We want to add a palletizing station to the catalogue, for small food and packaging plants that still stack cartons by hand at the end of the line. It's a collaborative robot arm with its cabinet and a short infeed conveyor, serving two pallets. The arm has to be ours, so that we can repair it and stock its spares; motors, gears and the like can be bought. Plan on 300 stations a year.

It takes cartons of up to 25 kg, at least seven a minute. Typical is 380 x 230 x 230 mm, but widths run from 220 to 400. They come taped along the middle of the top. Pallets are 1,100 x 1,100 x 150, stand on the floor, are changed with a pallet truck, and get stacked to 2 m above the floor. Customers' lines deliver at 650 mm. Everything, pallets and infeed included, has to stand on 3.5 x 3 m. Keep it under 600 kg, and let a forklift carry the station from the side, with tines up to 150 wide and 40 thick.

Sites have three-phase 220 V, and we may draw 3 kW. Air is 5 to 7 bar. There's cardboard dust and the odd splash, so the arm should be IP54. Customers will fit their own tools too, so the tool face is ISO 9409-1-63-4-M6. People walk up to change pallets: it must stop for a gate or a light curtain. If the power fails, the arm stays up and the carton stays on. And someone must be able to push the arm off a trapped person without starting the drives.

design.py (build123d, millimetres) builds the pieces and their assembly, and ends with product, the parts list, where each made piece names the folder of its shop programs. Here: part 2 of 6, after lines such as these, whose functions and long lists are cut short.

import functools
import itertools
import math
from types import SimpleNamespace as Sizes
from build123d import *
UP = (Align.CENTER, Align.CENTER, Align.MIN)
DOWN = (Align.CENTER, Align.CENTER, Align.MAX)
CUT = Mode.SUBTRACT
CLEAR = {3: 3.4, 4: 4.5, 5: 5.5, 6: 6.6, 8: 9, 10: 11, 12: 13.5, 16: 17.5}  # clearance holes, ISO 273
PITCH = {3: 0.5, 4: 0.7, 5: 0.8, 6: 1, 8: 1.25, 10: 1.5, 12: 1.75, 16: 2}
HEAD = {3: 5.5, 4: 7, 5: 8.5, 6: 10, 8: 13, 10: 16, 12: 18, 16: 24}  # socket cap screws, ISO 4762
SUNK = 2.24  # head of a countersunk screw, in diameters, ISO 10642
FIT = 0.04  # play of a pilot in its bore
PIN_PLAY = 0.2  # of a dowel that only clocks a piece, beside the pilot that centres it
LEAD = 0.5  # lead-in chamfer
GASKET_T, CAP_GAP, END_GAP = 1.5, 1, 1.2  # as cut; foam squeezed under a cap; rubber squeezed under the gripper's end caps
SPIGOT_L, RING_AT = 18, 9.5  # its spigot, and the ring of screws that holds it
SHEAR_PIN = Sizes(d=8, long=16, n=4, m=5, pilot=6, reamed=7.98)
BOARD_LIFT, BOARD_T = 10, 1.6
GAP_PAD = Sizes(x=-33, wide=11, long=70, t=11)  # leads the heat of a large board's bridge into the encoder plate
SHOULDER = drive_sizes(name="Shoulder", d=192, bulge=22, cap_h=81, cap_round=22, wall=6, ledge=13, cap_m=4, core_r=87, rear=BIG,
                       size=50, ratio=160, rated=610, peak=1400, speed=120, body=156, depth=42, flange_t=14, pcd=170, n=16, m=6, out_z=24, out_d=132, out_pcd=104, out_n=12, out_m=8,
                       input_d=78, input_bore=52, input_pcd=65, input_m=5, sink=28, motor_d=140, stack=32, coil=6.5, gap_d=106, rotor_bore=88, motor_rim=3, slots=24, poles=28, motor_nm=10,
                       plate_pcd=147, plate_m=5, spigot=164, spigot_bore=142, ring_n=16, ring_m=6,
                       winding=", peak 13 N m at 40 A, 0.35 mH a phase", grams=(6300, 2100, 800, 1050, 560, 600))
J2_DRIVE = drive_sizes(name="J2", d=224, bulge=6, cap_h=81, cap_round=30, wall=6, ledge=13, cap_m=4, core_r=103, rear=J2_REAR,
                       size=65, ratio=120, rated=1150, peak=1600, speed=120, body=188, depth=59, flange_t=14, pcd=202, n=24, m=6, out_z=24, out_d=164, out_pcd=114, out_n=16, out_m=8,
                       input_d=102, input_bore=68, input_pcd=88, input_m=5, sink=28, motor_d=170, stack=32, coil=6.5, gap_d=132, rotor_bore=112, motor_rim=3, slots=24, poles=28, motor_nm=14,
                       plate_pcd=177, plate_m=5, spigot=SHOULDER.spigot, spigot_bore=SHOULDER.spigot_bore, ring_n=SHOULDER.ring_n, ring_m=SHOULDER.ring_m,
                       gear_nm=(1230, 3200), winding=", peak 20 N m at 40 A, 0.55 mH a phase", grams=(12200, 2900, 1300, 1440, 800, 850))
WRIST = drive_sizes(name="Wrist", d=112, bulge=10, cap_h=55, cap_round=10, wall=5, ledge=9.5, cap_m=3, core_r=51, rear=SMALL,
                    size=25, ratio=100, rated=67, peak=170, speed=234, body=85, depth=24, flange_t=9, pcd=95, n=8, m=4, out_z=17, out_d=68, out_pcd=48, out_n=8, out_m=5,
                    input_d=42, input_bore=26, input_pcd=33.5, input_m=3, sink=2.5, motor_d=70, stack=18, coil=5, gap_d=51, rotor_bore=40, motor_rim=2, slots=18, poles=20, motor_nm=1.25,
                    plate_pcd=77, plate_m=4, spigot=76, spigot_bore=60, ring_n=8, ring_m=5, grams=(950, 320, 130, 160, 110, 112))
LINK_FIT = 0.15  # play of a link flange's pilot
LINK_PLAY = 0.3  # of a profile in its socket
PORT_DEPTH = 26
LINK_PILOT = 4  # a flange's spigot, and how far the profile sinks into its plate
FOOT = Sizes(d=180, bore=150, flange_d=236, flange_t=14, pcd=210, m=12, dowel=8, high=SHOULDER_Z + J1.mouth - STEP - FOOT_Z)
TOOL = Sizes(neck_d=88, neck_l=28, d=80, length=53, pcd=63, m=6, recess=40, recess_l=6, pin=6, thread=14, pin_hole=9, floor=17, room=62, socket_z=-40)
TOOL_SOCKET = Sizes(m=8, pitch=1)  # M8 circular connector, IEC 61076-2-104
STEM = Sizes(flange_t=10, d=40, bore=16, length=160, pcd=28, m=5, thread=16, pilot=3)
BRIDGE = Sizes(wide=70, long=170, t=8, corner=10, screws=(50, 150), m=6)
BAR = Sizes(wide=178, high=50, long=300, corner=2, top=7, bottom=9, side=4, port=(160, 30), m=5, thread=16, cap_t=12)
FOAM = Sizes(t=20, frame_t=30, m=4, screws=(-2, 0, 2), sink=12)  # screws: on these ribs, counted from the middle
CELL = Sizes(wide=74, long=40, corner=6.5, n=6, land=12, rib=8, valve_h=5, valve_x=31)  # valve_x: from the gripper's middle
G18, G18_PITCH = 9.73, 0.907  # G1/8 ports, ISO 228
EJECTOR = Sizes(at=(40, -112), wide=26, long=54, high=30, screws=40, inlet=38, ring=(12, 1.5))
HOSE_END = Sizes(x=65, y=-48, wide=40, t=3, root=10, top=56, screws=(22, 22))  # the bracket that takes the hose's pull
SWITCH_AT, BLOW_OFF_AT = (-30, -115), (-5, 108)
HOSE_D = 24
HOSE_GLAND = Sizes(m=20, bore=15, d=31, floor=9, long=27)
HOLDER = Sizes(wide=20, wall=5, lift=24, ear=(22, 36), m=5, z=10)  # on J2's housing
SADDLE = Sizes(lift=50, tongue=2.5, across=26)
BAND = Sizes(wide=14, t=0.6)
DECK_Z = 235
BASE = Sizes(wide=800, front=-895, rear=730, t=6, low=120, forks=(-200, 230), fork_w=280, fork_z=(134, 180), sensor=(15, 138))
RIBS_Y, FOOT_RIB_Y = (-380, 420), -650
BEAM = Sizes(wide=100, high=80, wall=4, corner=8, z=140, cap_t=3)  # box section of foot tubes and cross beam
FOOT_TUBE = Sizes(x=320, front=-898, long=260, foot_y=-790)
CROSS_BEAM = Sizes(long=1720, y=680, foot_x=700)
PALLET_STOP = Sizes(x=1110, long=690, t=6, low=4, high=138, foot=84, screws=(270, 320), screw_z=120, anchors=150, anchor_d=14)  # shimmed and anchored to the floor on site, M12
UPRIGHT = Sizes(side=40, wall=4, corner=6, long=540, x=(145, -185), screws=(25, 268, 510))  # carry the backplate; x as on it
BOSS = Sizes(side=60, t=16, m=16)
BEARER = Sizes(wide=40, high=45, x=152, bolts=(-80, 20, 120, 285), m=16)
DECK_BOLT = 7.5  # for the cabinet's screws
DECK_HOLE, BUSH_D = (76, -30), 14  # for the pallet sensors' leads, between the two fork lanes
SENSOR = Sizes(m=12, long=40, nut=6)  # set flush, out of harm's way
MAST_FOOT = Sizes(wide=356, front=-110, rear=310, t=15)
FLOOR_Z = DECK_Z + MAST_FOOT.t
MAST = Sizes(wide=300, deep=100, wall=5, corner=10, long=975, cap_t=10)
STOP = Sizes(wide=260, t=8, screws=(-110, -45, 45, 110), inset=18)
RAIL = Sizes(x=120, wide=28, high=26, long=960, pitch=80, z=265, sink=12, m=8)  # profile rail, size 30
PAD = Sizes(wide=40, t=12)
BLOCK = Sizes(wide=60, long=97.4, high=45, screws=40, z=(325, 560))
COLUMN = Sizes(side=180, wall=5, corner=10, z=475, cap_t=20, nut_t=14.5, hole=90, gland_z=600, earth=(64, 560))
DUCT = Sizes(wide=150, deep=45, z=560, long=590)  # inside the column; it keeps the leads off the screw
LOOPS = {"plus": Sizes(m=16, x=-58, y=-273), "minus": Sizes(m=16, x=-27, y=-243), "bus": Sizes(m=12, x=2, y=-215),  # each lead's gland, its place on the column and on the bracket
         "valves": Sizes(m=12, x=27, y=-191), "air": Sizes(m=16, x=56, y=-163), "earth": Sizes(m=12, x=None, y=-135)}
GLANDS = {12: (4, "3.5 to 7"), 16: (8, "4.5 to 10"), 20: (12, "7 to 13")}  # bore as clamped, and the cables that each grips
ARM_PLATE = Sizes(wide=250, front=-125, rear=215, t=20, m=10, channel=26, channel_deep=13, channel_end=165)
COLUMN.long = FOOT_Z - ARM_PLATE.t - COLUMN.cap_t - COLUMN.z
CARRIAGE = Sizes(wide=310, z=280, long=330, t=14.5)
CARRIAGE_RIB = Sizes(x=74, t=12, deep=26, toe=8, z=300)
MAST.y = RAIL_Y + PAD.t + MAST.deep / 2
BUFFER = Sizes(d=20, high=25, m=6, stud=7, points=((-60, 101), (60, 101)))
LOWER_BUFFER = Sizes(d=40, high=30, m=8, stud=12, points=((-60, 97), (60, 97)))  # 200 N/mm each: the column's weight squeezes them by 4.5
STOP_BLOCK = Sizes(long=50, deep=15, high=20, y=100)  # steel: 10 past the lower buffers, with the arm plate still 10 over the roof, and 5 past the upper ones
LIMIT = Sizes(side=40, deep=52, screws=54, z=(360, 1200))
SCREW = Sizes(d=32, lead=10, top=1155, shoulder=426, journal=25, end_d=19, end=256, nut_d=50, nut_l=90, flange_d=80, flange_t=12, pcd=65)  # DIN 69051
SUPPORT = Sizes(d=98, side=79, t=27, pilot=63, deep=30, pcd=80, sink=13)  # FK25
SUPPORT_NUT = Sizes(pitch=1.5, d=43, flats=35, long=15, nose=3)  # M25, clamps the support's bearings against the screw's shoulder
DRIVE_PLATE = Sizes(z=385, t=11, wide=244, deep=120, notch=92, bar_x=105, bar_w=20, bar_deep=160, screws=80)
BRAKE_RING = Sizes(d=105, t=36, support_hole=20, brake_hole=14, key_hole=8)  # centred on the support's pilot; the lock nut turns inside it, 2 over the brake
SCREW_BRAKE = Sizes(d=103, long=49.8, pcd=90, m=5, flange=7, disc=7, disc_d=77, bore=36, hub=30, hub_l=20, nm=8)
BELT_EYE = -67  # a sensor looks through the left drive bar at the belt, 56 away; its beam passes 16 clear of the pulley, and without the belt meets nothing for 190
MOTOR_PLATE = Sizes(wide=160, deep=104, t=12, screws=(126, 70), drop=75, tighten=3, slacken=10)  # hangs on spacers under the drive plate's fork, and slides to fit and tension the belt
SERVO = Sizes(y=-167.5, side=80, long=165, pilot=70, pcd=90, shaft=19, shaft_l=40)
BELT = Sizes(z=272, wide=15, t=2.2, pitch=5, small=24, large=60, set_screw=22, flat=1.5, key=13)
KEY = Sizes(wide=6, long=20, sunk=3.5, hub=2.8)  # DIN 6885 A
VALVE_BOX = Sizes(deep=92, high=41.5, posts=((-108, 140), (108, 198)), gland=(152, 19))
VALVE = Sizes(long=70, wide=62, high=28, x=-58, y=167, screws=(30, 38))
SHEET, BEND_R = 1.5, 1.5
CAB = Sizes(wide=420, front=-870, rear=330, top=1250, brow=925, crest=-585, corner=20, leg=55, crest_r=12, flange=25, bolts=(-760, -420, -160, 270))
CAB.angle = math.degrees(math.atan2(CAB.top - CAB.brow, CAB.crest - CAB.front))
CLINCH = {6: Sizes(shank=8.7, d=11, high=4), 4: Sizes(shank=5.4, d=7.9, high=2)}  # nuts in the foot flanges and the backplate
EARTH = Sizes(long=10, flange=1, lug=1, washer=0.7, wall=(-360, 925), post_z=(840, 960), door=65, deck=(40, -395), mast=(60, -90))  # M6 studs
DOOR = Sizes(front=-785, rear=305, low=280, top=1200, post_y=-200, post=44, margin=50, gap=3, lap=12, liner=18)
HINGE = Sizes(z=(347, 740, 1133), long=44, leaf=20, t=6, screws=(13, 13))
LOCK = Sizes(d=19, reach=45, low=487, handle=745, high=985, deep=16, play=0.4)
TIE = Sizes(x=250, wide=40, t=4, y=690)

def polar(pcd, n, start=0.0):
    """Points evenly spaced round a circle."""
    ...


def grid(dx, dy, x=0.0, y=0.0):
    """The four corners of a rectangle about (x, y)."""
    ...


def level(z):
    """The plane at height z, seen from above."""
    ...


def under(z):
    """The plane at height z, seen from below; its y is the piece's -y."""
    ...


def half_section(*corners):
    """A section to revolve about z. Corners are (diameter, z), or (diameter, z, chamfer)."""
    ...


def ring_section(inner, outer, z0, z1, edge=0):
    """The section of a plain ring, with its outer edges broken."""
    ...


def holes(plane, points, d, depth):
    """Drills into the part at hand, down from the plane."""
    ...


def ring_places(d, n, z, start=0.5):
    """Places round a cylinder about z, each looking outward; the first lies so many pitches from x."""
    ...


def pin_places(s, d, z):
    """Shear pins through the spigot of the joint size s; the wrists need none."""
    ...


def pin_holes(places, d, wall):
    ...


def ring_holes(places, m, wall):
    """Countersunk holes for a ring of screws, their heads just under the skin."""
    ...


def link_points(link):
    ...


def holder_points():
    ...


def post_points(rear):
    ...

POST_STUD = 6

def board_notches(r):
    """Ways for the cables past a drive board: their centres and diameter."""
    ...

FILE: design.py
def make_drive_board(r):
    with BuildPart() as board:
        Cylinder(r.board_d / 2, BOARD_T, align=UP)
        holes(level(BOARD_T), [(0, 0)], r.board_hole, BOARD_T)
        holes(level(BOARD_T), *board_notches(r), BOARD_T)
        holes(level(BOARD_T), post_points(r), r.post_m + 0.3, BOARD_T)
    return board.part


def make_gap_pad():
    with BuildPart() as pad:
        Box(GAP_PAD.wide, GAP_PAD.long, GAP_PAD.t, align=UP)
    return pad.part


def make_post(r):
    with BuildPart() as post:
        with BuildSketch():
            RegularPolygon(HEAD[r.post_m] / 2, 6, major_radius=False)
        extrude(amount=r.post_l)
        Cylinder(r.post_m / 2, POST_STUD, align=DOWN)
        holes(level(r.post_l), [(0, 0)], r.post_m, 10)
    return post.part


def make_ring(inner, outer, wide):
    """A spacer, a washer or a plain ring."""
    with BuildPart() as ring:
        revolve(ring_section(inner, outer, 0, wide), Axis.Z)
    return ring.part


def ball_track(d, outer, wide, play=0.0):
    """The path of a bearing's balls."""
    with BuildSketch(Plane.XZ, mode=Mode.PRIVATE) as track:
        with Locations(((d + outer) / 4, wide / 2)):
            Circle(0.14 * (outer - d) + play)
    return track.sketch.face()


def make_inner_ring(d, outer, wide):
    with BuildPart() as ring:
        revolve(ring_section(d, d + 0.32 * (outer - d), 0, wide), Axis.Z)
        revolve(ball_track(d, outer, wide), Axis.Z)
    return ring.part


def make_outer_ring(d, outer, wide):
    with BuildPart() as ring:
        revolve(ring_section(d + 0.55 * (outer - d), outer, 0, wide), Axis.Z)
        revolve(ball_track(d, outer, wide, 0.03), Axis.Z, mode=CUT)
    return ring.part


# ================================================================ Foot and links


def foot_points():
    return polar(FOOT.pcd, 8, 22.5)


def foot_dowels():
    return polar(FOOT.pcd, 2)


def foot_ring():
    return ring_places(FOOT.d, SHOULDER.ring_n, FOOT.high - RING_AT)


def foot_pins():
    return pin_places(SHOULDER, FOOT.d, FOOT.high - RING_AT)


def make_arm_foot():
    socket = FOOT.high - SPIGOT_L - 1
    with BuildPart() as foot:
        revolve(half_section((FOOT.bore, 0), (FOOT.flange_d, 0, LEAD), (FOOT.flange_d, FOOT.flange_t, 2), (FOOT.d, FOOT.flange_t, 4), (FOOT.d, FOOT.high, LEAD),
                             (SHOULDER.spigot, FOOT.high, LEAD), (SHOULDER.spigot, socket), (FOOT.bore, socket)), Axis.Z)
        holes(level(FOOT.flange_t), foot_points(), CLEAR[FOOT.m], FOOT.flange_t)
        holes(level(FOOT.flange_t), foot_dowels()[:1], FOOT.dowel, FOOT.flange_t)
        holes(level(FOOT.flange_t), foot_dowels()[1:], FOOT.dowel + PIN_PLAY, FOOT.flange_t)
        ring_holes(foot_ring(), SHOULDER.ring_m, (FOOT.d - SHOULDER.spigot) / 2)
        pin_holes(foot_pins(), SHEAR_PIN.reamed, (FOOT.d - SHOULDER.spigot) / 2)
    return foot.part


def port_points(link):
    a, b = link.port
    return grid(2 * a, 2 * b) + grid(2 * b, 2 * a)


def tap_core(m):
    return {8: 6.8, 12: 10.2}.get(m, round(m - PITCH[m], 1))


def link_section(link):
    """The extrusion: a rounded square with two flutes a side and eight screw ports."""
    inside = link.side - 2 * link.wall
    with BuildSketch(mode=Mode.PRIVATE) as room:
        RectangleRounded(inside, inside, link.corner - link.wall)
        with Locations(*port_points(link)):
            Circle(link.port_m, mode=CUT)
    with BuildSketch(mode=Mode.PRIVATE) as section:
        RectangleRounded(link.side, link.side, link.corner)
        away = link.side + link.flute * 1.75
        with Locations(*grid(away, 2 * link.port[1] - 8), *grid(2 * link.port[1] - 8, away)):
            Circle(link.flute, mode=CUT)
        add(room.sketch.faces().sort_by(SortBy.AREA)[-1], mode=CUT)
        with Locations(*port_points(link)):
            Circle(tap_core(link.port_m) / 2, mode=CUT)
    return section.sketch.face()


def make_link_profile(link):
    with BuildPart() as profile:
        extrude(link_section(link), link.length, dir=(0, 0, 1))
        for end in (under(0), level(link.length)):
            holes(end, port_points(link), link.port_m, PORT_DEPTH)
    return profile.part


def collar_d(link):
    return round(2 * (math.sqrt(2) * (link.side / 2 - link.corner) + link.corner) + 7)


def make_link_flange(link):
    top, floor, socket = link.flange_t + link.collar, link.flange_t - LINK_PILOT, link.side + 2 * LINK_PLAY
    with BuildPart() as flange:
        revolve(half_section((link.bore, -LINK_PILOT, 1), (link.pilot - LINK_FIT, -LINK_PILOT, LEAD), (link.pilot - LINK_FIT, 0), (link.flange_d, 0, LEAD), (link.flange_d, link.flange_t),
                             (collar_d(link), top), (link.bore, top)), Axis.Z)
        with BuildSketch(level(floor)):
            RectangleRounded(socket, socket, link.corner + LINK_PLAY)
        extrude(amount=top - floor, mode=CUT)
        holes(level(top), link_points(link), HEAD[link.m] + 1.5, link.collar)
        holes(level(top), link_points(link), CLEAR[link.m], top)
        holes(level(floor), port_points(link), CLEAR[link.port_m], link.flange_t)
    return flange.part


def make_hose_holder():
    """A ring on a foot that is hollowed to J2's barrel."""
    outer = HOSE_D / 2 + 0.5 + HOLDER.wall
    with BuildPart() as holder:
        with BuildSketch(Plane.XZ):
            with Locations((0, HOLDER.lift)):
                Circle(outer)
            Polygon((-12, -2), (HOLDER.ear[1] + 7, -2), (HOLDER.ear[1] + 7, HOLDER.wall), (12, HOLDER.wall), (12, HOLDER.lift), (-12, HOLDER.lift), align=None)
            with Locations((0, HOLDER.lift)):
                Circle(HOSE_D / 2 + 0.5, mode=CUT)
        extrude(amount=HOLDER.wide / 2, both=True)
        with Locations((0, 0, -J2_DRIVE.r)):
            Cylinder(J2_DRIVE.r, 120, rotation=(0, 90, 0), mode=CUT)
        holes(level(HOLDER.wall), holder_points(), CLEAR[HOLDER.m], 10)
    return holder.part


def make_hose_saddle():
    """Stands on a link's face, z = 0, with the hose along y; the band passes over its tongue."""
    outer = HOSE_D / 2 + 0.5 + HOLDER.wall
    with BuildPart() as saddle:
        with BuildSketch(Plane.XZ):
            with Locations((0, SADDLE.lift)):
                Circle(outer)
            Polygon((-SADDLE.across / 2, 0), (SADDLE.across / 2, 0), (8, SADDLE.lift), (-8, SADDLE.lift), align=None)
            with Locations((0, SADDLE.lift)):
                Circle(HOSE_D / 2 + 0.5, mode=CUT)
            with Locations((0, 0.4 * SADDLE.lift)):
                RectangleRounded(14, 0.46 * SADDLE.lift, 3, mode=CUT)
        extrude(amount=HOLDER.wide / 2, both=True)
        with Locations((0, 0, SADDLE.tongue)):
            Box(SADDLE.across + 2, BAND.wide + 0.6, 2, align=UP, mode=CUT)
    return saddle.part


def make_hose_band(link):
    """A worm-drive band round a link, with the saddle's tongue under it on +y."""
    flat = link.side / 2 - link.corner
    with BuildPart() as band:
        with BuildSketch():
            for more, mode in ((BAND.t, Mode.ADD), (0, CUT)):
                RectangleRounded(link.side + 2 * more, link.side + 2 * more, link.corner + more, mode=mode)
                face, tongue = link.side / 2 + more, SADDLE.across / 2
                Polygon((-flat, 0), (flat, 0), (flat, face), (tongue, face + SADDLE.tongue), (-tongue, face + SADDLE.tongue), (-flat, face), align=None, mode=mode)
        extrude(amount=BAND.wide / 2, both=True)
        with Locations((-link.side / 2 - 5.3, 0, 0)):  # the worm's housing
            Cylinder(5, 24, rotation=(90, 0, 0))
    return band.part


# ================================================================ Tool flange and gripper. Their z points up, at the arm.


def tool_points():
    return polar(TOOL.pcd, 4, 45)


def tool_ring():
    return ring_places(TOOL.neck_d, WRIST.ring_n, -RING_AT)


def tool_socket_plane():
    return Plane((TOOL.d / 2, 0, TOOL.socket_z + 8), x_dir=(0, 0, 1), z_dir=(1, 0, 0))


def make_tool_flange():
    face, floor = -TOOL.length, TOOL.floor - TOOL.length
    with BuildPart() as flange:
        revolve(half_section((WRIST.spigot, 0, LEAD), (TOOL.neck_d, 0, LEAD), (TOOL.neck_d, -TOOL.neck_l + 4, 3), (TOOL.d, -TOOL.neck_l + 4), (TOOL.d, face, LEAD), (TOOL.recess, face, LEAD),
                             (TOOL.recess, face + TOOL.recess_l), (20, face + TOOL.recess_l), (20, floor), (TOOL.room, floor), (TOOL.room, -SPIGOT_L - 1), (WRIST.spigot, -SPIGOT_L - 1)), Axis.Z)
        holes(under(face), tool_points(), TOOL.m, TOOL.thread)
        holes(under(face), [(TOOL.pcd / 2, 0)], TOOL.pin, TOOL.pin_hole)
        holes(tool_socket_plane(), [(0, 0)], TOOL_SOCKET.m, 10)
        ring_holes(tool_ring(), WRIST.ring_m, (TOOL.neck_d - WRIST.spigot) / 2)
    return flange.part


def stem_points():
    return polar(STEM.pcd, 6)


def make_gripper_stem():
    end = -STEM.length - STEM.pilot
    with BuildPart() as stem:
        revolve(half_section((STEM.bore, 5), (TOOL.recess - FIT, 5, LEAD), (TOOL.recess - FIT, 0), (TOOL.d, 0, LEAD), (TOOL.d, -STEM.flange_t, 1), (STEM.d, -STEM.flange_t, 4),
                             (STEM.d, end, LEAD), (STEM.bore, end)), Axis.Z)
        holes(level(0), tool_points(), CLEAR[TOOL.m], STEM.flange_t)
        holes(level(0), [(TOOL.pcd / 2, 0)], TOOL.pin + PIN_PLAY, STEM.flange_t)
        holes(under(end), stem_points(), STEM.m, STEM.thread)
    return stem.part


def hose_end_points():
    x, apart = HOSE_END.screws
    return [(x, HOSE_END.y + side * apart / 2) for side in (-1, 1)]


def hose_end_plane():
    """Where the hose's gland sits, level with the ejector's inlet."""
    return Plane((HOSE_END.x, HOSE_END.y, EJECTOR.inlet), x_dir=(0, 1, 0), z_dir=(1, 0, 0))


def make_hose_bracket():
    """Lies on the bridge."""
    h, seat = HOSE_END, BRIDGE.t + STEM.pilot
    with BuildPart() as bracket:
        extrude(south(h.y) * folded(h.t, h.t, (h.root, seat), (h.x, seat), (h.x, h.top)), h.wide / 2, both=True)
        holes(level(seat + h.t), hose_end_points(), CLEAR[5], h.t)
        holes(hose_end_plane(), [(0, 0)], 20.4, h.t)
    return bracket.part


def make_gripper_bridge():
    """Its top is z = 0; the stem stands in its recess."""
    t = BRIDGE.t + STEM.pilot
    with BuildPart() as bridge:
        with BuildSketch(level(-t)):
            RectangleRounded(BRIDGE.wide, BRIDGE.long, BRIDGE.corner)
        extrude(amount=t)
        holes(level(0), [(0, 0)], STEM.d + 0.1, STEM.pilot)
        holes(level(0), grid(*BRIDGE.screws), CLEAR[BRIDGE.m], t)
        holes(level(0), hose_end_points(), 5, t)
        with Locations(under(-t)), Locations(*stem_points()):
            CounterSinkHole(CLEAR[STEM.m] / 2, SUNK * STEM.m / 2 + 0.2, t, 90)
    return bridge.part


def cell_points():
    return [(side * (CELL.wide + CELL.land) / 2, (k - (CELL.n - 1) / 2) * (CELL.long + CELL.rib)) for side in (-1, 1) for k in range(CELL.n)]


def check_valve_points():
    return [(math.copysign(CELL.valve_x, x), y) for x, y in cell_points()]


def cell_frame_points():
    return [(0, k * (CELL.long + CELL.rib)) for k in FOAM.screws]


def ejector_points():
    return [(EJECTOR.at[0], EJECTOR.at[1] + side * EJECTOR.screws / 2) for side in (-1, 1)]


def bar_ports():
    return grid(*BAR.port, y=-BAR.high / 2)


def bar_room():
    """The gripper's vacuum chamber in section, between four screw ports."""
    with BuildSketch(mode=Mode.PRIVATE) as room:
        with Locations((0, (BAR.bottom - BAR.top - BAR.high) / 2)):
            Rectangle(BAR.wide - 2 * BAR.side, BAR.high - BAR.top - BAR.bottom)
        with Locations(*bar_ports()):
            RectangleRounded(13, 12, 4, mode=CUT)
    return room.sketch.face()


def bar_section(port_d):
    with BuildSketch(mode=Mode.PRIVATE) as section:
        with Locations((0, -BAR.high / 2)):
            RectangleRounded(BAR.wide, BAR.high, BAR.corner)
        add(bar_room(), mode=CUT)
        with Locations(*bar_ports()):
            Circle(port_d / 2, mode=CUT)
    return section.sketch.face()


def bar_end(side):
    """An end of the gripper's body, seen from outside, with y up."""
    return Plane((0, side * BAR.long / 2, 0), x_dir=(-side, 0, 0), z_dir=(0, side, 0))


def make_gripper_body():
    with BuildPart() as body:
        extrude(bar_end(-1) * bar_section(tap_core(BAR.m)), BAR.long, dir=(0, 1, 0))
        for side in (1, -1):
            holes(bar_end(side), bar_ports(), BAR.m, BAR.thread)
        holes(under(-BAR.high), check_valve_points(), G18, BAR.bottom)
        holes(under(-BAR.high), cell_frame_points(), FOAM.m, BAR.bottom)
        holes(level(0), [EJECTOR.at, SWITCH_AT, BLOW_OFF_AT], G18, BAR.top)
        holes(level(0), grid(*BRIDGE.screws), BRIDGE.m, BAR.top)
        holes(level(0), ejector_points(), 4, BAR.top)
    return body.part


def make_gripper_gasket():
    with BuildPart() as gasket:
        extrude(bar_section(CLEAR[BAR.m]), GASKET_T, dir=(0, 0, 1))
    return gasket.part


def make_gripper_end_cap():
    with BuildPart() as cap:
        with BuildSketch(), Locations((0, -BAR.high / 2)):
            RectangleRounded(BAR.wide, BAR.high, BAR.corner)
        extrude(amount=BAR.cap_t)
        holes(level(BAR.cap_t), bar_ports(), CLEAR[BAR.m], BAR.cap_t)
        holes(level(BAR.cap_t), bar_ports(), HEAD[BAR.m] + 1.5, BAR.m)
    return cap.part


def pipe_stub(bore=5, length=7):
    """Adds a G1/8 stub below z = 0 to the part at hand."""
    Cylinder(G18 / 2, length, align=DOWN)
    Cylinder(bore / 2, length, align=DOWN, mode=CUT)


def make_check_valve():
    """Screws into z = 0 from above."""
    with BuildPart() as valve:
        with BuildSketch():
            RegularPolygon(7, 6, major_radius=False)
            Circle(2.5, mode=CUT)
        extrude(amount=CELL.valve_h)
        pipe_stub()
    return valve.part


def cell_section():
    """The gripper's face: the lands round its cells."""
    with BuildSketch(mode=Mode.PRIVATE) as section:
        RectangleRounded(BAR.wide, BAR.long, CELL.corner)
        with Locations(*cell_points()):
            RectangleRounded(CELL.wide, CELL.long, CELL.corner, mode=CUT)
    return section.sketch.face()


def make_cell_frame():
    """Seats on z = 0, and bears the air's pressure on the cells' walls."""
    with BuildPart() as frame:
        extrude(cell_section(), FOAM.frame_t, dir=(0, 0, 1))
        holes(level(FOAM.frame_t), cell_frame_points(), CLEAR[FOAM.m], FOAM.frame_t)
        holes(level(FOAM.frame_t), cell_frame_points(), HEAD[FOAM.m] + 1, FOAM.sink)
    return frame.part


def make_foam_pad():
    with BuildPart() as pad:
        extrude(cell_section(), FOAM.t, dir=(0, 0, 1))
    return pad.part


RING_SQUEEZE = 0.76  # depth of an O-ring's groove, in cords


def make_o_ring(bore, cord):
    with BuildPart() as ring:
        Torus((bore + cord) / 2, cord / 2)
    return ring.part


def make_ejector():
    """Its vacuum port looks down, inside an O-ring; air enters by the elbow on top, and leaves by the silencer."""
    bore, cord = EJECTOR.ring
    with BuildPart() as ejector:
        Box(EJECTOR.wide, EJECTOR.long, EJECTOR.high, align=UP)
        fillet(ejector.edges().filter_by(Axis.Y).group_by(Axis.Z)[-1], 3)
        with Locations((0, 0, EJECTOR.high)):
            Cylinder(8, 15, align=UP)
        with Locations((-EJECTOR.wide / 2, 0, EJECTOR.high / 2)):
            Cylinder(10, 36, rotation=(0, -90, 0), align=UP)
        holes(under(0), [(0, 0)], 8, 12)
        revolve(ring_section(bore, bore + 4, 0, RING_SQUEEZE * cord), Axis.Z, mode=CUT)
        holes(Plane((0, 8, EJECTOR.inlet), z_dir=(0, 1, 0)), [(0, 0)], 6, 12)
        holes(level(EJECTOR.high), [(0, side * EJECTOR.screws / 2) for side in (-1, 1)], CLEAR[4], EJECTOR.high)
    return ejector.part


def make_vacuum_switch():
    with BuildPart() as switch:
        with BuildSketch():
            RegularPolygon(7, 6, major_radius=False)
        extrude(amount=6)
        with Locations((0, 0, 6)):
            Cylinder(9, 26, align=UP)
        pipe_stub(3)
    return switch.part


def make_push_in_fitting():
    with BuildPart() as fitting:
        with BuildSketch():
            RegularPolygon(7, 6, major_radius=False)
        extrude(amount=14)
        Cylinder(6, 19, align=UP)
        pipe_stub()
        Cylinder(3, 19, align=UP, mode=CUT)
    return fitting.part


def make_panel_socket(m, head, high, shank):
    """A round connector that screws into z = 0."""
    with BuildPart() as socket:
        with BuildSketch():
            RegularPolygon(head / 2, 6, major_radius=False)
        extrude(amount=high / 3)
        Cylinder(m / 2, high, align=UP)
        Cylinder(m / 2, shank, align=DOWN)
    return socket.part


# ================================================================ Standard fasteners


def make_screw(kind, m, length):
    """Its origin is the face that bears on the work; a countersunk one's is its top."""
    head = {"ISO4762": [(HEAD[m], 0), (HEAD[m], m, 0.1 * m), (0, m)],
            "ISO7380": [(1.75 * m, 0), (1.75 * m, 0.1 * m), (1.4 * m, 0.35 * m), (0.75 * m, 0.55 * m), (0, 0.55 * m)],
            "ISO10642": [(SUNK * m, 0), (0, 0)], "ISO4026": [(0, 0)]}[kind]
    neck = -(SUNK - 1) * m / 2 if kind == "ISO10642" else 0
    with BuildPart() as screw:
        revolve(half_section((0, -length), (m, -length, 0.1 * m), (m, neck), *head), Axis.Z)
        with BuildSketch(level(head[-1][1])):
            RegularPolygon((0.4 if kind == "ISO4762" else 0.3) * m, 6, major_radius=False)
        extrude(amount=-0.4 * m, mode=CUT)
    return screw.part


def make_nut(m, across, high):
    with BuildPart() as nut:
        with BuildSketch():
            RegularPolygon(across / 2, 6, major_radius=False)
            Circle(m / 2, mode=CUT)
        extrude(amount=high)
    return nut.part


def make_clinch_nut(m):
    c, sunk = CLINCH[m], 0.9
    with BuildPart() as nut:
        revolve(half_section((m, -sunk), (c.shank, -sunk), (c.shank, 0), (c.d, 0), (c.d, c.high), (m, c.high)), Axis.Z)
    return nut.part


def make_earth_stud():
    with BuildPart() as stud:
        revolve(half_section((0, 0), (7.5, 0), (7.5, EARTH.flange, 0.25), (5.3, EARTH.flange), (5.3, 2), (6, 2), (6, EARTH.long, LEAD), (0, EARTH.long)), Axis.Z)
    return stud.part


def make_parallel_key():
    with BuildPart() as key:
        with BuildSketch():
            SlotOverall(KEY.long, KEY.wide)
        extrude(amount=KEY.wide)
    return key.part


def make_dowel(d, length):
    with BuildPart() as dowel:
        Cylinder(d / 2, length, align=UP)
        chamfer(dowel.edges().filter_by(GeomType.CIRCLE), 0.1 * d)
    return dowel.part


def make_pull_dowel():
    """Its tapped end lies on z = 0."""
    p = SHEAR_PIN
    with BuildPart() as dowel:
        revolve(half_section((0, -p.long), (p.d, -p.long, 0.8), (p.d, 0, LEAD), (0, 0)), Axis.Z)
        holes(level(0), [(0, 0)], tap_core(p.m), 10)
    return dowel.part


# ================================================================ Base


def plate_with(outline, t, *drilled):
    """A flat piece on z = 0. Each of drilled is (points, diameter)."""
    with BuildPart() as plate:
        extrude(outline, t, dir=(0, 0, 1))
        for points, d in drilled:
            holes(level(t), points, d, t)
    return plate.part


def panel(x0, x1, y0, y1, corner=0):
    """A rectangle by its edges, with round corners."""
    with BuildSketch(mode=Mode.PRIVATE) as outline:
        with Locations(((x0 + x1) / 2, (y0 + y1) / 2)):
            RectangleRounded(x1 - x0, y1 - y0, corner) if corner else Rectangle(x1 - x0, y1 - y0)
    return outline.sketch.face()


def centred(wide, deep, corner=0):
    return panel(-wide / 2, wide / 2, -deep / 2, deep / 2, corner)


def folded(t, r, *points):
    """The section of a bent sheet. The points run along one skin, and the sheet lies to their left."""
    skin = [Vector(p) for p in points]
    runs = [(b - a).normalized() for a, b in zip(skin, skin[1:])]
    left = [Vector(-v.Y, v.X) for v in runs]
    other = [p + (a + b) * (t / (1 + a.dot(b))) for p, a, b in zip(skin, [left[0], *left], [*left, left[-1]])]
    with BuildSketch(mode=Mode.PRIVATE) as section:
        Polygon(*skin, *other[::-1], align=None)
        for k in range(1, len(skin) - 1):
            inner, outer = (other[k], skin[k]) if runs[k - 1].cross(runs[k]).Z > 0 else (skin[k], other[k])
            fillet(section.vertices().sort_by_distance(inner)[0], r)
            fillet(section.vertices().sort_by_distance(outer)[0], r + t)
    return section.sketch.face()


def box_tube(wide, high, wall, corner, long, *drilled):
    """A box section along z from 0. Each of drilled is (plane, points, diameter), through one wall."""
    with BuildPart() as tube:
        with BuildSketch():
            RectangleRounded(wide, high, corner)
            RectangleRounded(wide - 2 * wall, high - 2 * wall, corner - wall, mode=CUT)
        extrude(amount=long)
        for plane, points, d in drilled:
            holes(plane, points, d, wall)
    return tube.part


def south(y):
    """The plane at y, seen from -y: its x and y are the piece's x and z."""
    return Plane.XZ.offset(-y)


def mast_bolts():
    return [(side * BEARER.x, y) for side in (-1, 1) for y in BEARER.bolts]


def cabinet_bolts(side):
    return [(side * (CAB.wide / 2 - 15), y) for y in CAB.bolts]


def tie_points():
    return [(side * TIE.x, TIE.y) for side in (-1, 1)]


SKIRT_TOP, SKIRT_HALF = DECK_Z - BASE.t, BASE.wide / 2 - BASE.t
BEAM_TOP, BEAM_LOW = BEAM.z + BEAM.high / 2, BEAM.z - BEAM.high / 2
BEARER.long = RIBS_Y[1] - RIBS_Y[0] - BASE.t


def make_cable_bush():
    """Its collar lies on z = 0."""
    shank = BUSH_D + 0.5
    with BuildPart() as bush:
        revolve(half_section((BUSH_D - 4, -BASE.t - 1), (shank, -BASE.t - 1, LEAD), (shank, 0), (BUSH_D + 4, 0), (BUSH_D + 4, 2, 1), (BUSH_D - 4, 2)), Axis.Z)
    return bush.part


def make_sensor():
    """A threaded barrel; its lens is on z = 0."""
    with BuildPart() as sensor:
        revolve(half_section((0, -SENSOR.long), (SENSOR.m, -SENSOR.long, 1), (SENSOR.m, 0, LEAD), (0, 0)), Axis.Z)
    return sensor.part


def make_deck():
    return plate_with(panel(-BASE.wide / 2, BASE.wide / 2, BASE.front, BASE.rear, 2), BASE.t, (mast_bolts(), CLEAR[BEARER.m]), ([DECK_HOLE], BUSH_D),
                      (cabinet_bolts(1) + cabinet_bolts(-1), DECK_BOLT), (tie_points(), 6))


def make_side_skirt():
    with BuildPart() as skirt:
        with BuildSketch():
            add(panel(BASE.front, BASE.rear, BASE.low, SKIRT_TOP))
            for y in BASE.forks:
                add(panel(y - BASE.fork_w / 2, y + BASE.fork_w / 2, *BASE.fork_z, 10), mode=CUT)
            add(panel(CROSS_BEAM.y - BEAM.wide / 2, BASE.rear, 0, BEAM_TOP), mode=CUT)
        extrude(amount=BASE.t)
        holes(level(BASE.t), [BASE.sensor], SENSOR.m, BASE.t)
    return skirt.part


def make_front_skirt():
    with BuildPart() as skirt:
        with BuildSketch():
            add(panel(-SKIRT_HALF, SKIRT_HALF, BASE.low, SKIRT_TOP))
            for x in (-FOOT_TUBE.x, FOOT_TUBE.x):
                add(panel(x - BEAM.wide / 2 - 0.3, x + BEAM.wide / 2 + 0.3, 0, BEAM_TOP, BEAM.corner), mode=CUT)
        extrude(amount=BASE.t)
    return skirt.part


def make_base_rib():
    return plate_with(panel(-SKIRT_HALF, SKIRT_HALF, BASE.low, SKIRT_TOP), BASE.t)


def make_rear_skirt():
    return plate_with(panel(-SKIRT_HALF, SKIRT_HALF, BEAM_TOP, SKIRT_TOP), BASE.t)


def foot_tube_holes():
    return south(-BEAM.high / 2), [(0, FOOT_TUBE.front + FOOT_TUBE.long - FOOT_TUBE.foot_y)], BOSS.m + 2


def cross_beam_holes():
    return south(-BEAM.high / 2), [(0, CROSS_BEAM.long / 2 + side * CROSS_BEAM.foot_x) for side in (-1, 1)], BOSS.m + 2


def west(x):
    """The plane at x, seen from -x: its x and y are the piece's y and -z."""
    return Plane((x, 0, 0), x_dir=(0, 1, 0), z_dir=(-1, 0, 0))

def cross_beam_taps():
    ends = [CROSS_BEAM.long / 2 + side * (PALLET_STOP.x - x) for side in (-1, 1) for x in PALLET_STOP.screws]
    return west(-BEAM.wide / 2), [(PALLET_STOP.screw_z - BEAM.z, -z) for z in ends], 8


def pallet_stop_places():
    """Both ends have the holes, so that it serves either side."""
    return [south(-PALLET_STOP.t).location * Pos(side * x, PALLET_STOP.screw_z) for side in (-1, 1) for x in PALLET_STOP.screws]


def make_pallet_stop(sunk=True):
    """An angle that a pallet meets with two of its legs. It seats on y = 0, and its foot lies toward +y."""
    p = PALLET_STOP
    with BuildPart() as stop:
        extrude(Plane.YZ * folded(p.t, p.t, (-p.t, p.high), (-p.t, p.low), (p.foot, p.low)), p.long / 2, both=True)
        holes(level(p.low + p.t), [(side * p.anchors, 0.6 * p.foot) for side in (-1, 1)], p.anchor_d, p.t)
        if sunk:
            ring_holes(pallet_stop_places(), 8, p.t)
    return stop.part


def upright_taps():
    return west(-UPRIGHT.side / 2), [(0, -z) for z in UPRIGHT.screws], 6


def make_backplate_upright():
    return box_tube(UPRIGHT.side, UPRIGHT.side, UPRIGHT.wall, UPRIGHT.corner, UPRIGHT.long, upright_taps())


def make_foot_tube():
    return box_tube(BEAM.wide, BEAM.high, BEAM.wall, BEAM.corner, FOOT_TUBE.long, foot_tube_holes())


def make_cross_beam():
    return box_tube(BEAM.wide, BEAM.high, BEAM.wall, BEAM.corner, CROSS_BEAM.long, cross_beam_holes(), cross_beam_taps())


def make_tube_cap():
    return plate_with(centred(BEAM.wide, BEAM.high, BEAM.corner), BEAM.cap_t)


def make_foot_boss():
    return plate_with(centred(BOSS.side, BOSS.side, 8), BOSS.t, ([(0, 0)], BOSS.m))


def bearer_points():
    return [(0, y - RIBS_Y[0] - BASE.t) for y in BEARER.bolts]


BEARER_HOLE, DRIVE_BAR_HOLE = 32, 18


def make_mast_bearer():
    with BuildPart() as bearer:
        extrude(panel(-BEARER.wide / 2, BEARER.wide / 2, 0, BEARER.long), BEARER.high, dir=(0, 0, -1))
        holes(level(0), bearer_points(), BEARER.m, BEARER_HOLE)
    return bearer.part


def make_levelling_foot(m, pad, high):
    """Its pad has two holes for floor anchors."""
    with BuildPart() as foot:
        revolve(half_section((0, 0), (pad, 0), (pad, 6, 2), (0.35 * pad, 15), (m + 6, 22), (m, 22), (m, high, 1), (0, high)), Axis.Z)
        with BuildSketch(level(22)):
            RegularPolygon(0.7 * m, 6, major_radius=False)
        extrude(amount=8)
        holes(level(15), polar(0.75 * pad, 2), pad / 10, 15)
    return foot.part


# ================================================================ Lift

MAST_TOP = FLOOR_Z + MAST.long
PLATE_TOP = DRIVE_PLATE.z + DRIVE_PLATE.t
NUT_Z = COLUMN.z - COLUMN.nut_t
BRAKE_Z, MOTOR_Z = DRIVE_PLATE.z - BRAKE_RING.t, DRIVE_PLATE.z - MOTOR_PLATE.drop
RACE_Z, JOURNAL_END = PLATE_TOP - SUPPORT.deep, BRAKE_Z - SCREW_BRAKE.flange


def rail_points():
    return [(0, RAIL.pitch * (k + 0.5)) for k in range(RAIL.long // RAIL.pitch)]


def limit_points():
    return [(side * LIMIT.screws / 2, z - FLOOR_Z) for z in LIMIT.z for side in (-1, 1)]


def stop_points(y=MAST.y):
    return [(x, y - MAST.deep / 2 + STOP.inset) for x in STOP.screws]


def block_points():
    return [p for x in (-RAIL.x, RAIL.x) for z in BLOCK.z for p in grid(BLOCK.screws, BLOCK.screws, x, z)]


def nut_points():
    return [polar(SCREW.pcd, 1, a)[0] for a in (0, 45, 135, 180, 225, 315)]


def cap_points():
    return grid(140, 140) + grid(140, 50)


def bar_points():
    return grid(2 * DRIVE_PLATE.bar_x, DRIVE_PLATE.screws)


def servo_points():
    return [(x, SERVO.y + y) for x, y in polar(SERVO.pcd, 4, 45)]


def valve_points():
    return grid(*VALVE.screws, VALVE.x, VALVE.y)


def fork_points():
    return grid(*MOTOR_PLATE.screws, y=SERVO.y)


def support_points():
    return polar(SUPPORT.pcd, 4, 45)


def screw_brake_points():
    return polar(SCREW_BRAKE.pcd, 3)


def make_mast_foot():
    return plate_with(panel(-MAST_FOOT.wide / 2, MAST_FOOT.wide / 2, MAST_FOOT.front, MAST_FOOT.rear, 12), MAST_FOOT.t, (mast_bolts(), CLEAR[BEARER.m]),
                      (LOWER_BUFFER.points, LOWER_BUFFER.m), ([(0, MAST.y)], 30), ([DECK_HOLE], BUSH_D + 8))


def make_stop_block():
    with BuildPart() as block:
        Box(STOP_BLOCK.deep, STOP_BLOCK.long, STOP_BLOCK.high, align=UP)
    return block.part


def make_mast():
    return box_tube(MAST.wide, MAST.deep, MAST.wall, MAST.corner, MAST.long, (south(-MAST.deep / 2), limit_points(), 5))


def make_mast_cap():
    return plate_with(centred(MAST.wide, MAST.deep, MAST.corner), MAST.cap_t, (stop_points(0), 8))


def make_rail_pad():
    return plate_with(panel(-PAD.wide / 2, PAD.wide / 2, 0, RAIL.long), PAD.t, (rail_points(), RAIL.m))


def make_stop_plate():
    return plate_with(panel(-STOP.wide / 2, STOP.wide / 2, COLUMN.side / 2 + 2, MAST.y + MAST.deep / 2 - 4, 8), STOP.t, (stop_points(), CLEAR[8]), (BUFFER.points, BUFFER.m))


def drive_bar_points():
    return [(0, side * DRIVE_PLATE.screws / 2) for side in (-1, 1)]


def belt_eye_plane():
    """On a drive bar's inner face."""
    return Plane((DRIVE_PLATE.bar_w / 2, BELT_EYE, BELT.z + BELT.wide / 2 - DRIVE_PLATE.z), x_dir=(0, 1, 0), z_dir=(1, 0, 0))


def make_drive_bar():
    high = DRIVE_PLATE.z - FLOOR_Z
    with BuildPart() as bar:
        Box(DRIVE_PLATE.bar_w, DRIVE_PLATE.bar_deep, high, align=DOWN)
        holes(level(0), drive_bar_points(), 8, DRIVE_BAR_HOLE)
        holes(belt_eye_plane(), [(0, 0)], SENSOR.m, DRIVE_PLATE.bar_w)
    return bar.part


def make_drive_plate(t=DRIVE_PLATE.t):
    """Carries the screw's bearing; the motor stands in its fork."""
    d, m, end = DRIVE_PLATE, MOTOR_PLATE, SERVO.y - MOTOR_PLATE.deep / 2
    with BuildPart() as plate:
        with BuildSketch() as outline:
            Rectangle(d.wide, d.deep)
            add(panel(-m.wide / 2, m.wide / 2, end, 0))
            add(panel(-d.notch / 2, d.notch / 2, end, SERVO.y + d.notch / 2 + m.slacken), mode=CUT)
            fillet(outline.vertices(), 8)
            for x, y in fork_points():
                SlotCenterPoint((x, y + (m.slacken - m.tighten) / 2), (x, y + m.slacken), CLEAR[8], mode=CUT)
        extrude(amount=t)
        holes(level(t), [(0, 0)], SUPPORT.pilot + FIT, t)
        holes(level(t), bar_points() + support_points(), CLEAR[8], t)
    return plate.part


def key_hole_plane():
    """On the brake ring, where a key reaches the lock nut's set screw."""
    return Plane((-BRAKE_RING.d / 2, 0, RACE_Z - (SUPPORT_NUT.long + SUPPORT_NUT.nose) / 2 - BRAKE_Z), x_dir=(0, 1, 0), z_dir=(-1, 0, 0))


def make_brake_ring():
    """The support's screws hold it under the drive plate, and the screw's brake hangs from it."""
    bore, t = SUPPORT.pilot + FIT, BRAKE_RING.t
    with BuildPart() as ring:
        revolve(half_section((bore, 0, LEAD), (BRAKE_RING.d, 0, LEAD), (BRAKE_RING.d, t, LEAD), (bore, t, LEAD)), Axis.Z)
        holes(level(t), support_points(), 8, BRAKE_RING.support_hole)
        holes(under(0), screw_brake_points(), SCREW_BRAKE.m, BRAKE_RING.brake_hole)
        holes(key_hole_plane(), [(0, 0)], BRAKE_RING.key_hole, BRAKE_RING.d / 2)
    return ring.part


def make_screw_brake_body():
    """Flange, spacer sleeves, armature and coil, drawn released. It seats on z = 0."""
    b = SCREW_BRAKE
    armature = b.flange + b.disc + 0.3
    with BuildPart() as body:
        revolve(ring_section(b.bore, b.d, 0, b.flange), Axis.Z)
        revolve(half_section((b.bore, armature), (b.d, armature), (b.d, armature + 6), (b.d - 2, armature + 6), (b.d - 2, armature + 6.4), (b.d, armature + 6.4), (b.d, b.long, 1), (b.bore, b.long)), Axis.Z)
        with Locations(*screw_brake_points()):
            Cylinder(4.5, armature, align=UP)
        holes(level(b.long), screw_brake_points(), CLEAR[b.m], b.long)
    return body.part


def make_screw_brake_disc():
    b, bore = SCREW_BRAKE, SCREW.end_d + FIT
    face, end = b.flange + 0.15, b.flange + b.hub_l + 0.5
    with BuildPart() as disc:
        revolve(half_section((bore, b.flange), (b.hub, b.flange), (b.hub, face), (b.disc_d, face), (b.disc_d, face + b.disc), (b.hub, face + b.disc), (b.hub, end), (bore, end)), Axis.Z)
        with Locations((-bore / 2, 0, 0)):  # keyway
            Box(2 * KEY.hub, KEY.wide + FIT, end, align=UP, mode=CUT)
    return disc.part


def make_motor_plate():
    m = MOTOR_PLATE
    return plate_with(Pos(0, SERVO.y) * centred(m.wide, m.deep, 8), m.t, ([(0, SERVO.y)], SERVO.pilot + 0.5), (servo_points(), 6), (fork_points(), 8))


def column_glands():
    return [(loop.x, loop.m) for loop in LOOPS.values() if loop.x is not None]


def gland_holes():
    return [(south(-COLUMN.side / 2), [(x, COLUMN.gland_z - COLUMN.z)], m) for x, m in column_glands()]


def make_column():
    return box_tube(COLUMN.side, COLUMN.side, COLUMN.wall, COLUMN.corner, COLUMN.long, *gland_holes())


def make_lead_duct():
    half, wall = DUCT.wide / 2, COLUMN.wall - COLUMN.side / 2
    with BuildPart() as duct:
        extrude(folded(SHEET, BEND_R, (-half, wall), (-half, wall + DUCT.deep), (half, wall + DUCT.deep), (half, wall)), DUCT.long, dir=(0, 0, 1))
    return duct.part


def make_carriage_rib():
    """Its x runs from the carriage's face, and its y down from the nut plate."""
    r = CARRIAGE_RIB
    with BuildPart() as rib:
        with BuildSketch():
            Polygon((0, 0), (r.deep, 0), (r.deep, 60), (r.toe, NUT_Z - r.z), (0, NUT_Z - r.z), align=None)
        extrude(amount=r.t)
    return rib.part


def make_column_cap():
    return plate_with(centred(COLUMN.side, COLUMN.side, COLUMN.corner), COLUMN.cap_t, ([(0, 0)], COLUMN.hole), (cap_points(), ARM_PLATE.m))


def make_nut_plate(t=COLUMN.nut_t):
    return plate_with(centred(COLUMN.side, COLUMN.side, COLUMN.corner), t, ([(0, 0)], SCREW.nut_d + 0.6), (nut_points(), 8))


def make_lift_carriage(t=CARRIAGE.t):
    return plate_with(panel(-CARRIAGE.wide / 2, CARRIAGE.wide / 2, CARRIAGE.z, CARRIAGE.z + CARRIAGE.long, 8), t, (block_points(), CLEAR[8]))


def make_arm_plate():
    a = ARM_PLATE
    with BuildPart() as plate:
        extrude(panel(-a.wide / 2, a.wide / 2, a.front, a.rear, 4), a.t, dir=(0, 0, -1))
        with BuildSketch():  # for the air line and the valves' lead
            SlotCenterPoint((0, 0.5 * a.channel_end), (0, a.channel_end), a.channel)
        extrude(amount=-a.channel_deep, mode=CUT)
        for points, d in (([(0, 0)], COLUMN.hole), (cap_points(), CLEAR[a.m]), (foot_points(), FOOT.m), (foot_dowels(), FOOT.dowel), (valve_points(), 4), (VALVE_BOX.posts, 5)):
            holes(level(0), points, d, a.t)
        holes(level(0), cap_points(), HEAD[a.m] + 2, a.m + 1)
    return plate.part


def make_valve_cover():
    half, high, rear, relief = ARM_PLATE.wide / 2, VALVE_BOX.high, ARM_PLATE.rear, SHEET + BEND_R + 0.5
    front = rear - VALVE_BOX.deep
    with BuildPart() as cover:
        extrude(Plane.YZ * folded(SHEET, BEND_R, (rear, 0), (rear, high), (front, high), (front, 0)), half - relief, both=True)
        extrude(south(front + relief) * folded(SHEET, BEND_R, (half, 0), (half, high), (-half, high), (-half, 0)), VALVE_BOX.deep - 2 * relief, dir=(0, 1, 0))
        holes(level(high), VALVE_BOX.posts, CLEAR[5], SHEET)
        holes(Plane.YZ.offset(half), [VALVE_BOX.gland], 20.4, SHEET)
    return cover.part


def make_valve_terminal():
    """Two valves side by side on one base, with ports and plugs toward +x."""
    with BuildPart() as terminal:
        Box(VALVE.long, VALVE.wide, VALVE.high, align=UP)
        with Locations((0, 0, VALVE.high)):
            Box(VALVE.long, 1, VALVE.high / 2, align=DOWN, mode=CUT)
        holes(level(VALVE.high), grid(*VALVE.screws), CLEAR[4], VALVE.high)
    return terminal.part


def rail_section(more=0.0):
    with BuildSketch(mode=Mode.PRIVATE) as section:
        add(panel(-RAIL.wide / 2 - more, RAIL.wide / 2 + more, 0, RAIL.high + more))
        for side in (-1, 1):
            with Locations((side * RAIL.wide / 2, 12.5)):
                Rectangle(7.5 - 2 * more, 7 - 2 * more, mode=CUT)
    return section.sketch.face()


def make_profile_rail():
    with BuildPart() as rail:
        extrude(Plane.XZ * rail_section(), RAIL.long, dir=(0, 1, 0))
        holes(level(RAIL.high), rail_points(), CLEAR[RAIL.m], RAIL.high)
        holes(level(RAIL.high), rail_points(), 14, RAIL.sink)
    return rail.part


def make_rail_block():
    with BuildPart() as block:
        extrude(Plane.XZ * panel(-BLOCK.wide / 2, BLOCK.wide / 2, 6, BLOCK.high), 35, both=True)
        extrude(Plane.XZ * panel(1 - BLOCK.wide / 2, BLOCK.wide / 2 - 1, 6.5, BLOCK.high - 1), BLOCK.long / 2, both=True)
        extrude(Plane.XZ * rail_section(0.05), BLOCK.long / 2, both=True, mode=CUT)
        holes(level(BLOCK.high), grid(BLOCK.screws, BLOCK.screws), 8, 12)
    return block.part


SCREW_PULLEY = Location((0, 0, BELT.z + BELT.wide), (180, 0, 0))  # its hub points down
MOTOR_PULLEY = Pos(0, SERVO.y, BELT.z)
SERVO_AT = Pos(0, SERVO.y, MOTOR_Z)
SCREW_BRAKE_AT = under(BRAKE_Z).location
HUB_END = SCREW_BRAKE.flange + SCREW_BRAKE.hub_l + 0.5
BRAKE_KEY_AT = SCREW_BRAKE_AT * Pos(0, 0, HUB_END - KEY.long / 2 - BELT.key)
HUB_SPACER_L = BRAKE_Z - HUB_END - (BELT.z + BELT.wide + 2.5)


def key_place(bore):
    """The floor of the shaft's keyway, as its pulley sees it."""
    return Plane((KEY.sunk - bore / 2, 0, BELT.key), x_dir=(0, 0, 1), z_dir=(-1, 0, 0)).location


def pulley_seat(pulley_at, d):
    """Cuts the keyway, and the flat for the set screw, into the shaft at hand."""
    add(pulley_at * key_place(d) * make_parallel_key(), mode=CUT)
    with Locations(pulley_at * Pos(d / 2, 0, BELT.set_screw)):
        Box(2 * BELT.flat, d, 10, mode=CUT)


def make_ball_screw():
    s, neck = SCREW, JOURNAL_END
    with BuildPart() as screw:
        revolve(half_section((0, s.end), (s.end_d, s.end, 1), (s.end_d, neck), (s.journal, neck, LEAD), (s.journal, s.shoulder), (s.d, s.shoulder), (s.d, s.top, 2), (0, s.top)), Axis.Z)
        pulley_seat(SCREW_PULLEY, s.end_d)
        add(BRAKE_KEY_AT * key_place(s.end_d) * make_parallel_key(), mode=CUT)
    return screw.part


def make_ball_nut():
    s = SCREW
    with BuildPart() as nut:
        revolve(half_section((s.d + 0.1, -s.flange_t), (s.flange_d, -s.flange_t, 1), (s.flange_d, 0), (s.nut_d, 0), (s.nut_d, s.nut_l - s.flange_t, 1), (s.d + 0.1, s.nut_l - s.flange_t)), Axis.Z)
        Box(s.flange_d, 62, 2 * s.nut_l, mode=Mode.INTERSECT)
        holes(level(0), nut_points(), CLEAR[8], s.flange_t)
    return nut.part


def make_support_housing():
    with BuildPart() as housing:
        with BuildSketch():
            Circle(SUPPORT.d / 2)
            Rectangle(SUPPORT.side, SUPPORT.side, mode=Mode.INTERSECT)
        extrude(amount=SUPPORT.t)
        Cylinder(SUPPORT.pilot / 2, SUPPORT.deep, align=DOWN)
        holes(level(SUPPORT.t), [(0, 0)], 36.1, SUPPORT.t + SUPPORT.deep)
        holes(level(SUPPORT.t), support_points(), CLEAR[8], SUPPORT.t)
        holes(level(SUPPORT.t), support_points(), 15, SUPPORT.sink)
    return housing.part


def make_support_nut():
    """Square, with a round nose that bears on z = 0."""
    n = SUPPORT_NUT
    with BuildPart() as nut:
        with BuildSketch(level(n.nose)):
            Circle(n.d / 2)
            Rectangle(n.flats, n.flats, mode=Mode.INTERSECT)
        extrude(amount=n.long - n.nose)
        Cylinder(n.flats / 2 - 1, n.nose, align=UP)
        holes(level(n.long), [(0, 0)], SCREW.journal, n.long)
    return nut.part


def make_servo_case():
    with BuildPart() as case:
        extrude(centred(SERVO.side, SERVO.side, 4), SERVO.long - 25, dir=(0, 0, 1))
        with Locations((0, 0, 10)), Locations(*grid(SERVO.side, SERVO.side)):  # room for the screws
            Box(32, 32, SERVO.long, align=UP, mode=CUT)
        Cylinder(34, SERVO.long, align=UP)  # brake and encoder
        Cylinder(SERVO.pilot / 2, 3, align=DOWN)
        holes(under(-3), [(0, 0)], SERVO.shaft + 0.1, 100)
        holes(level(10), polar(SERVO.pcd, 4, 45), CLEAR[6], 10)
    return case.part


def make_servo_shaft():
    with BuildPart() as shaft:
        revolve(half_section((0, -SERVO.shaft_l), (SERVO.shaft, -SERVO.shaft_l, 1), (SERVO.shaft, 96.9), (0, 96.9)), Axis.Z)
        pulley_seat(SERVO_AT.inverse() * MOTOR_PULLEY, SERVO.shaft)
    return shaft.part


def pulley_d(teeth):
    """Over the teeth of an HTD 5M pulley."""
    return round(teeth * BELT.pitch / math.pi - 1.14, 2)


def make_pulley(teeth, bore):
    d, top = pulley_d(teeth), BELT.wide + 1
    with BuildPart() as pulley:
        revolve(half_section((bore, -2.5), (d + 7, -2.5), (d + 7, -1), (d, -1), (d, top), (d + 7, top), (d + 7, top + 1.5), (bore + 14, top + 1.5), (bore + 14, top + 11, 1), (bore, top + 11)), Axis.Z)
        holes(Plane.YZ.offset(bore / 2 + 7), [(0, BELT.set_screw)], 6, 8)
        with Locations((-bore / 2, 0, 0)):  # keyway
            Box(2 * KEY.hub, KEY.wide + FIT, 4 * top, mode=CUT)
    return pulley.part


def belt_outline(r0, r1, apart):
    """Round a wheel at the origin and one along -y."""
    lean = math.asin((r0 - r1) / apart)
    touch = lambda r, y, side: (side * r * math.cos(lean), y - r * math.sin(lean))
    with BuildSketch(mode=Mode.PRIVATE) as outline:
        with BuildLine():
            ThreePointArc(touch(r0, 0, 1), (0, r0), touch(r0, 0, -1))
            Line(touch(r0, 0, -1), touch(r1, -apart, -1))
            ThreePointArc(touch(r1, -apart, -1), (0, -apart - r1), touch(r1, -apart, 1))
            Line(touch(r1, -apart, 1), touch(r0, 0, 1))
        make_face()
    return outline.sketch.face()


def make_belt(r0, r1, apart, t, wide):
    with BuildPart() as belt:
        extrude(belt_outline(r0 + t, r1 + t, apart), wide, dir=(0, 0, 1))
        extrude(belt_outline(r0, r1, apart), wide, dir=(0, 0, 1), mode=CUT)
    return belt.part


def make_buffer(b):
    with BuildPart() as buffer:
        revolve(half_section((0, -b.stud), (b.m, -b.stud), (b.m, 0), (b.d - 2, 0), (b.d, 3), (b.d, b.high, 1), (0, b.high)), Axis.Z)
    return buffer.part


def make_limit_switch():
    with BuildPart() as switch:
        Box(LIMIT.side, LIMIT.side, LIMIT.deep, align=UP)
        Box(LIMIT.screws + 14, 20, 5, align=UP)
        holes(level(5), [(side * LIMIT.screws / 2, 0) for side in (-1, 1)], CLEAR[5], 5)
    return switch.part


def make_hose_gland():
    """The hose clicks into its socket."""
    g = HOSE_GLAND
    with BuildPart() as gland:
        revolve(half_section((g.bore, -8), (g.m, -8), (g.m, 0), (g.m + 3, 0), (g.m + 3, 5), (g.d, 5), (g.d, g.long, 2), (HOSE_D, g.long, LEAD), (HOSE_D, g.floor), (g.bore, g.floor)), Axis.Z)
        with BuildSketch():
            RegularPolygon(g.m / 2 + 2.5, 6, major_radius=False)
            Circle(g.m / 2, mode=CUT)
        extrude(amount=5)
    return gland.part


def make_gland(m, shank=8):
    bore = GLANDS[m][0]
    with BuildPart() as gland:
        revolve(half_section((bore, -shank), (m, -shank), (m, 0), (m + 3, 0), (m + 3, m + 4, 2.5), (bore, m + 4)), Axis.Z)
        for z in (0, 8):
            with BuildSketch(level(z)):
                RegularPolygon(m / 2 + 2.5, 6, major_radius=False)
                Circle(m / 2, mode=CUT)
            extrude(amount=5)
    return gland.part


# ================================================================ Cabinet. Its sheets are drawn where they stand.

SLOPE = Plane(Location((0, CAB.front, CAB.brow), (CAB.angle, 0, 0)))
LEFT = Plane((-CAB.wide / 2, 0, 0), x_dir=(0, -1, 0), z_dir=(-1, 0, 0))  # its x is the product's -y
RIGHT = Plane.YZ.offset(CAB.wide / 2)
REAR = Plane((0, CAB.rear, 0), x_dir=(-1, 0, 0), z_dir=(0, 1, 0))


def slope_y(z, inset):
    """Where a line so far inside the slope passes the height z."""
    return CAB.front + (z - CAB.brow) / math.tan(math.radians(CAB.angle)) + inset / math.sin(math.radians(CAB.angle))


def slope_z(y, inset):
    return CAB.brow + (y - CAB.front) * math.tan(math.radians(CAB.angle)) - inset / math.cos(math.radians(CAB.angle))


def door_outline(side, inset, post_inset):
    """The front (-1) or rear (1) door's opening in y and z, drawn in by so much."""
    post, low, top = DOOR.post_y + side * (DOOR.post / 2 + post_inset), DOOR.low + inset, DOOR.top - inset
    if side > 0:
        far = [(DOOR.rear - inset, low), (DOOR.rear - inset, top)]
    else:
        far = [(DOOR.front + inset, low), (DOOR.front + inset, slope_z(DOOR.front + inset, DOOR.margin + inset)), (slope_y(top, DOOR.margin + inset), top)]
    with BuildSketch(mode=Mode.PRIVATE) as outline:
        Polygon(*[(post, low), *far, (post, top)][::side], align=None)
        fillet(outline.vertices(), 4)
    return outline.sketch.face()


def hinge_y(side):
    return DOOR.post_y + side * (DOOR.post + DOOR.gap) / 2


def hinge_points(side, leaf):
    """Screws of a door's hinges on the left wall: in the door (leaf 1) or the post (-1)."""
    return [(-hinge_y(side) - side * leaf * HINGE.screws[0], z + k * HINGE.screws[1]) for z in HINGE.z for k in (-1, 1)]


def lock_places(side):
    """A door's lower lock, handle and upper lock on the left wall, each with its x along the cam."""
    y = DOOR.rear - LOCK.reach if side > 0 else DOOR.front + LOCK.reach
    places = [(y, z, 90 + 90 * side) for z in (LOCK.low, LOCK.handle, LOCK.high)]
    if side < 0:
        places[2] = (slope_y(LOCK.high, DOOR.margin + LOCK.reach), LOCK.high, 90 - CAB.angle)
    return [LEFT.location * Location((-y, z, 0), (0, 0, angle)) for y, z, angle in places]


def cabinet_side(side):
    """A side wall with its foot flange, before the openings."""
    outer, start, top = side * CAB.wide / 2, CAB.front + CAB.leg, CAB.top - SHEET
    run = [(outer - side * CAB.flange, DECK_Z), (outer, DECK_Z), (outer, CAB.top)][::side]
    with BuildPart(mode=Mode.PRIVATE) as wall:
        extrude(south(start) * folded(SHEET, BEND_R, *run), CAB.rear - SHEET - start, dir=(0, 1, 0))
        with BuildSketch(Plane.YZ) as outline:
            Polygon((start, DECK_Z - 1), (CAB.rear, DECK_Z - 1), (CAB.rear, top), (slope_y(top, SHEET), top), (start, slope_z(start, SHEET)), align=None)
            fillet(outline.vertices().sort_by_distance((slope_y(top, SHEET), top, 0))[0], CAB.crest_r)
        extrude(amount=CAB.wide, both=True, mode=Mode.INTERSECT)
        holes(level(DECK_Z + SHEET), cabinet_bolts(side), CLINCH[6].shank, SHEET)
    return wall.part


def make_left_wall():
    with BuildPart() as wall:
        add(cabinet_side(-1))
        for side in (-1, 1):
            extrude(Plane.YZ * door_outline(side, 0, 0), CAB.wide, both=True, mode=CUT)
            holes(LEFT, hinge_points(side, -1), CLEAR[5], SHEET)
    return wall.part
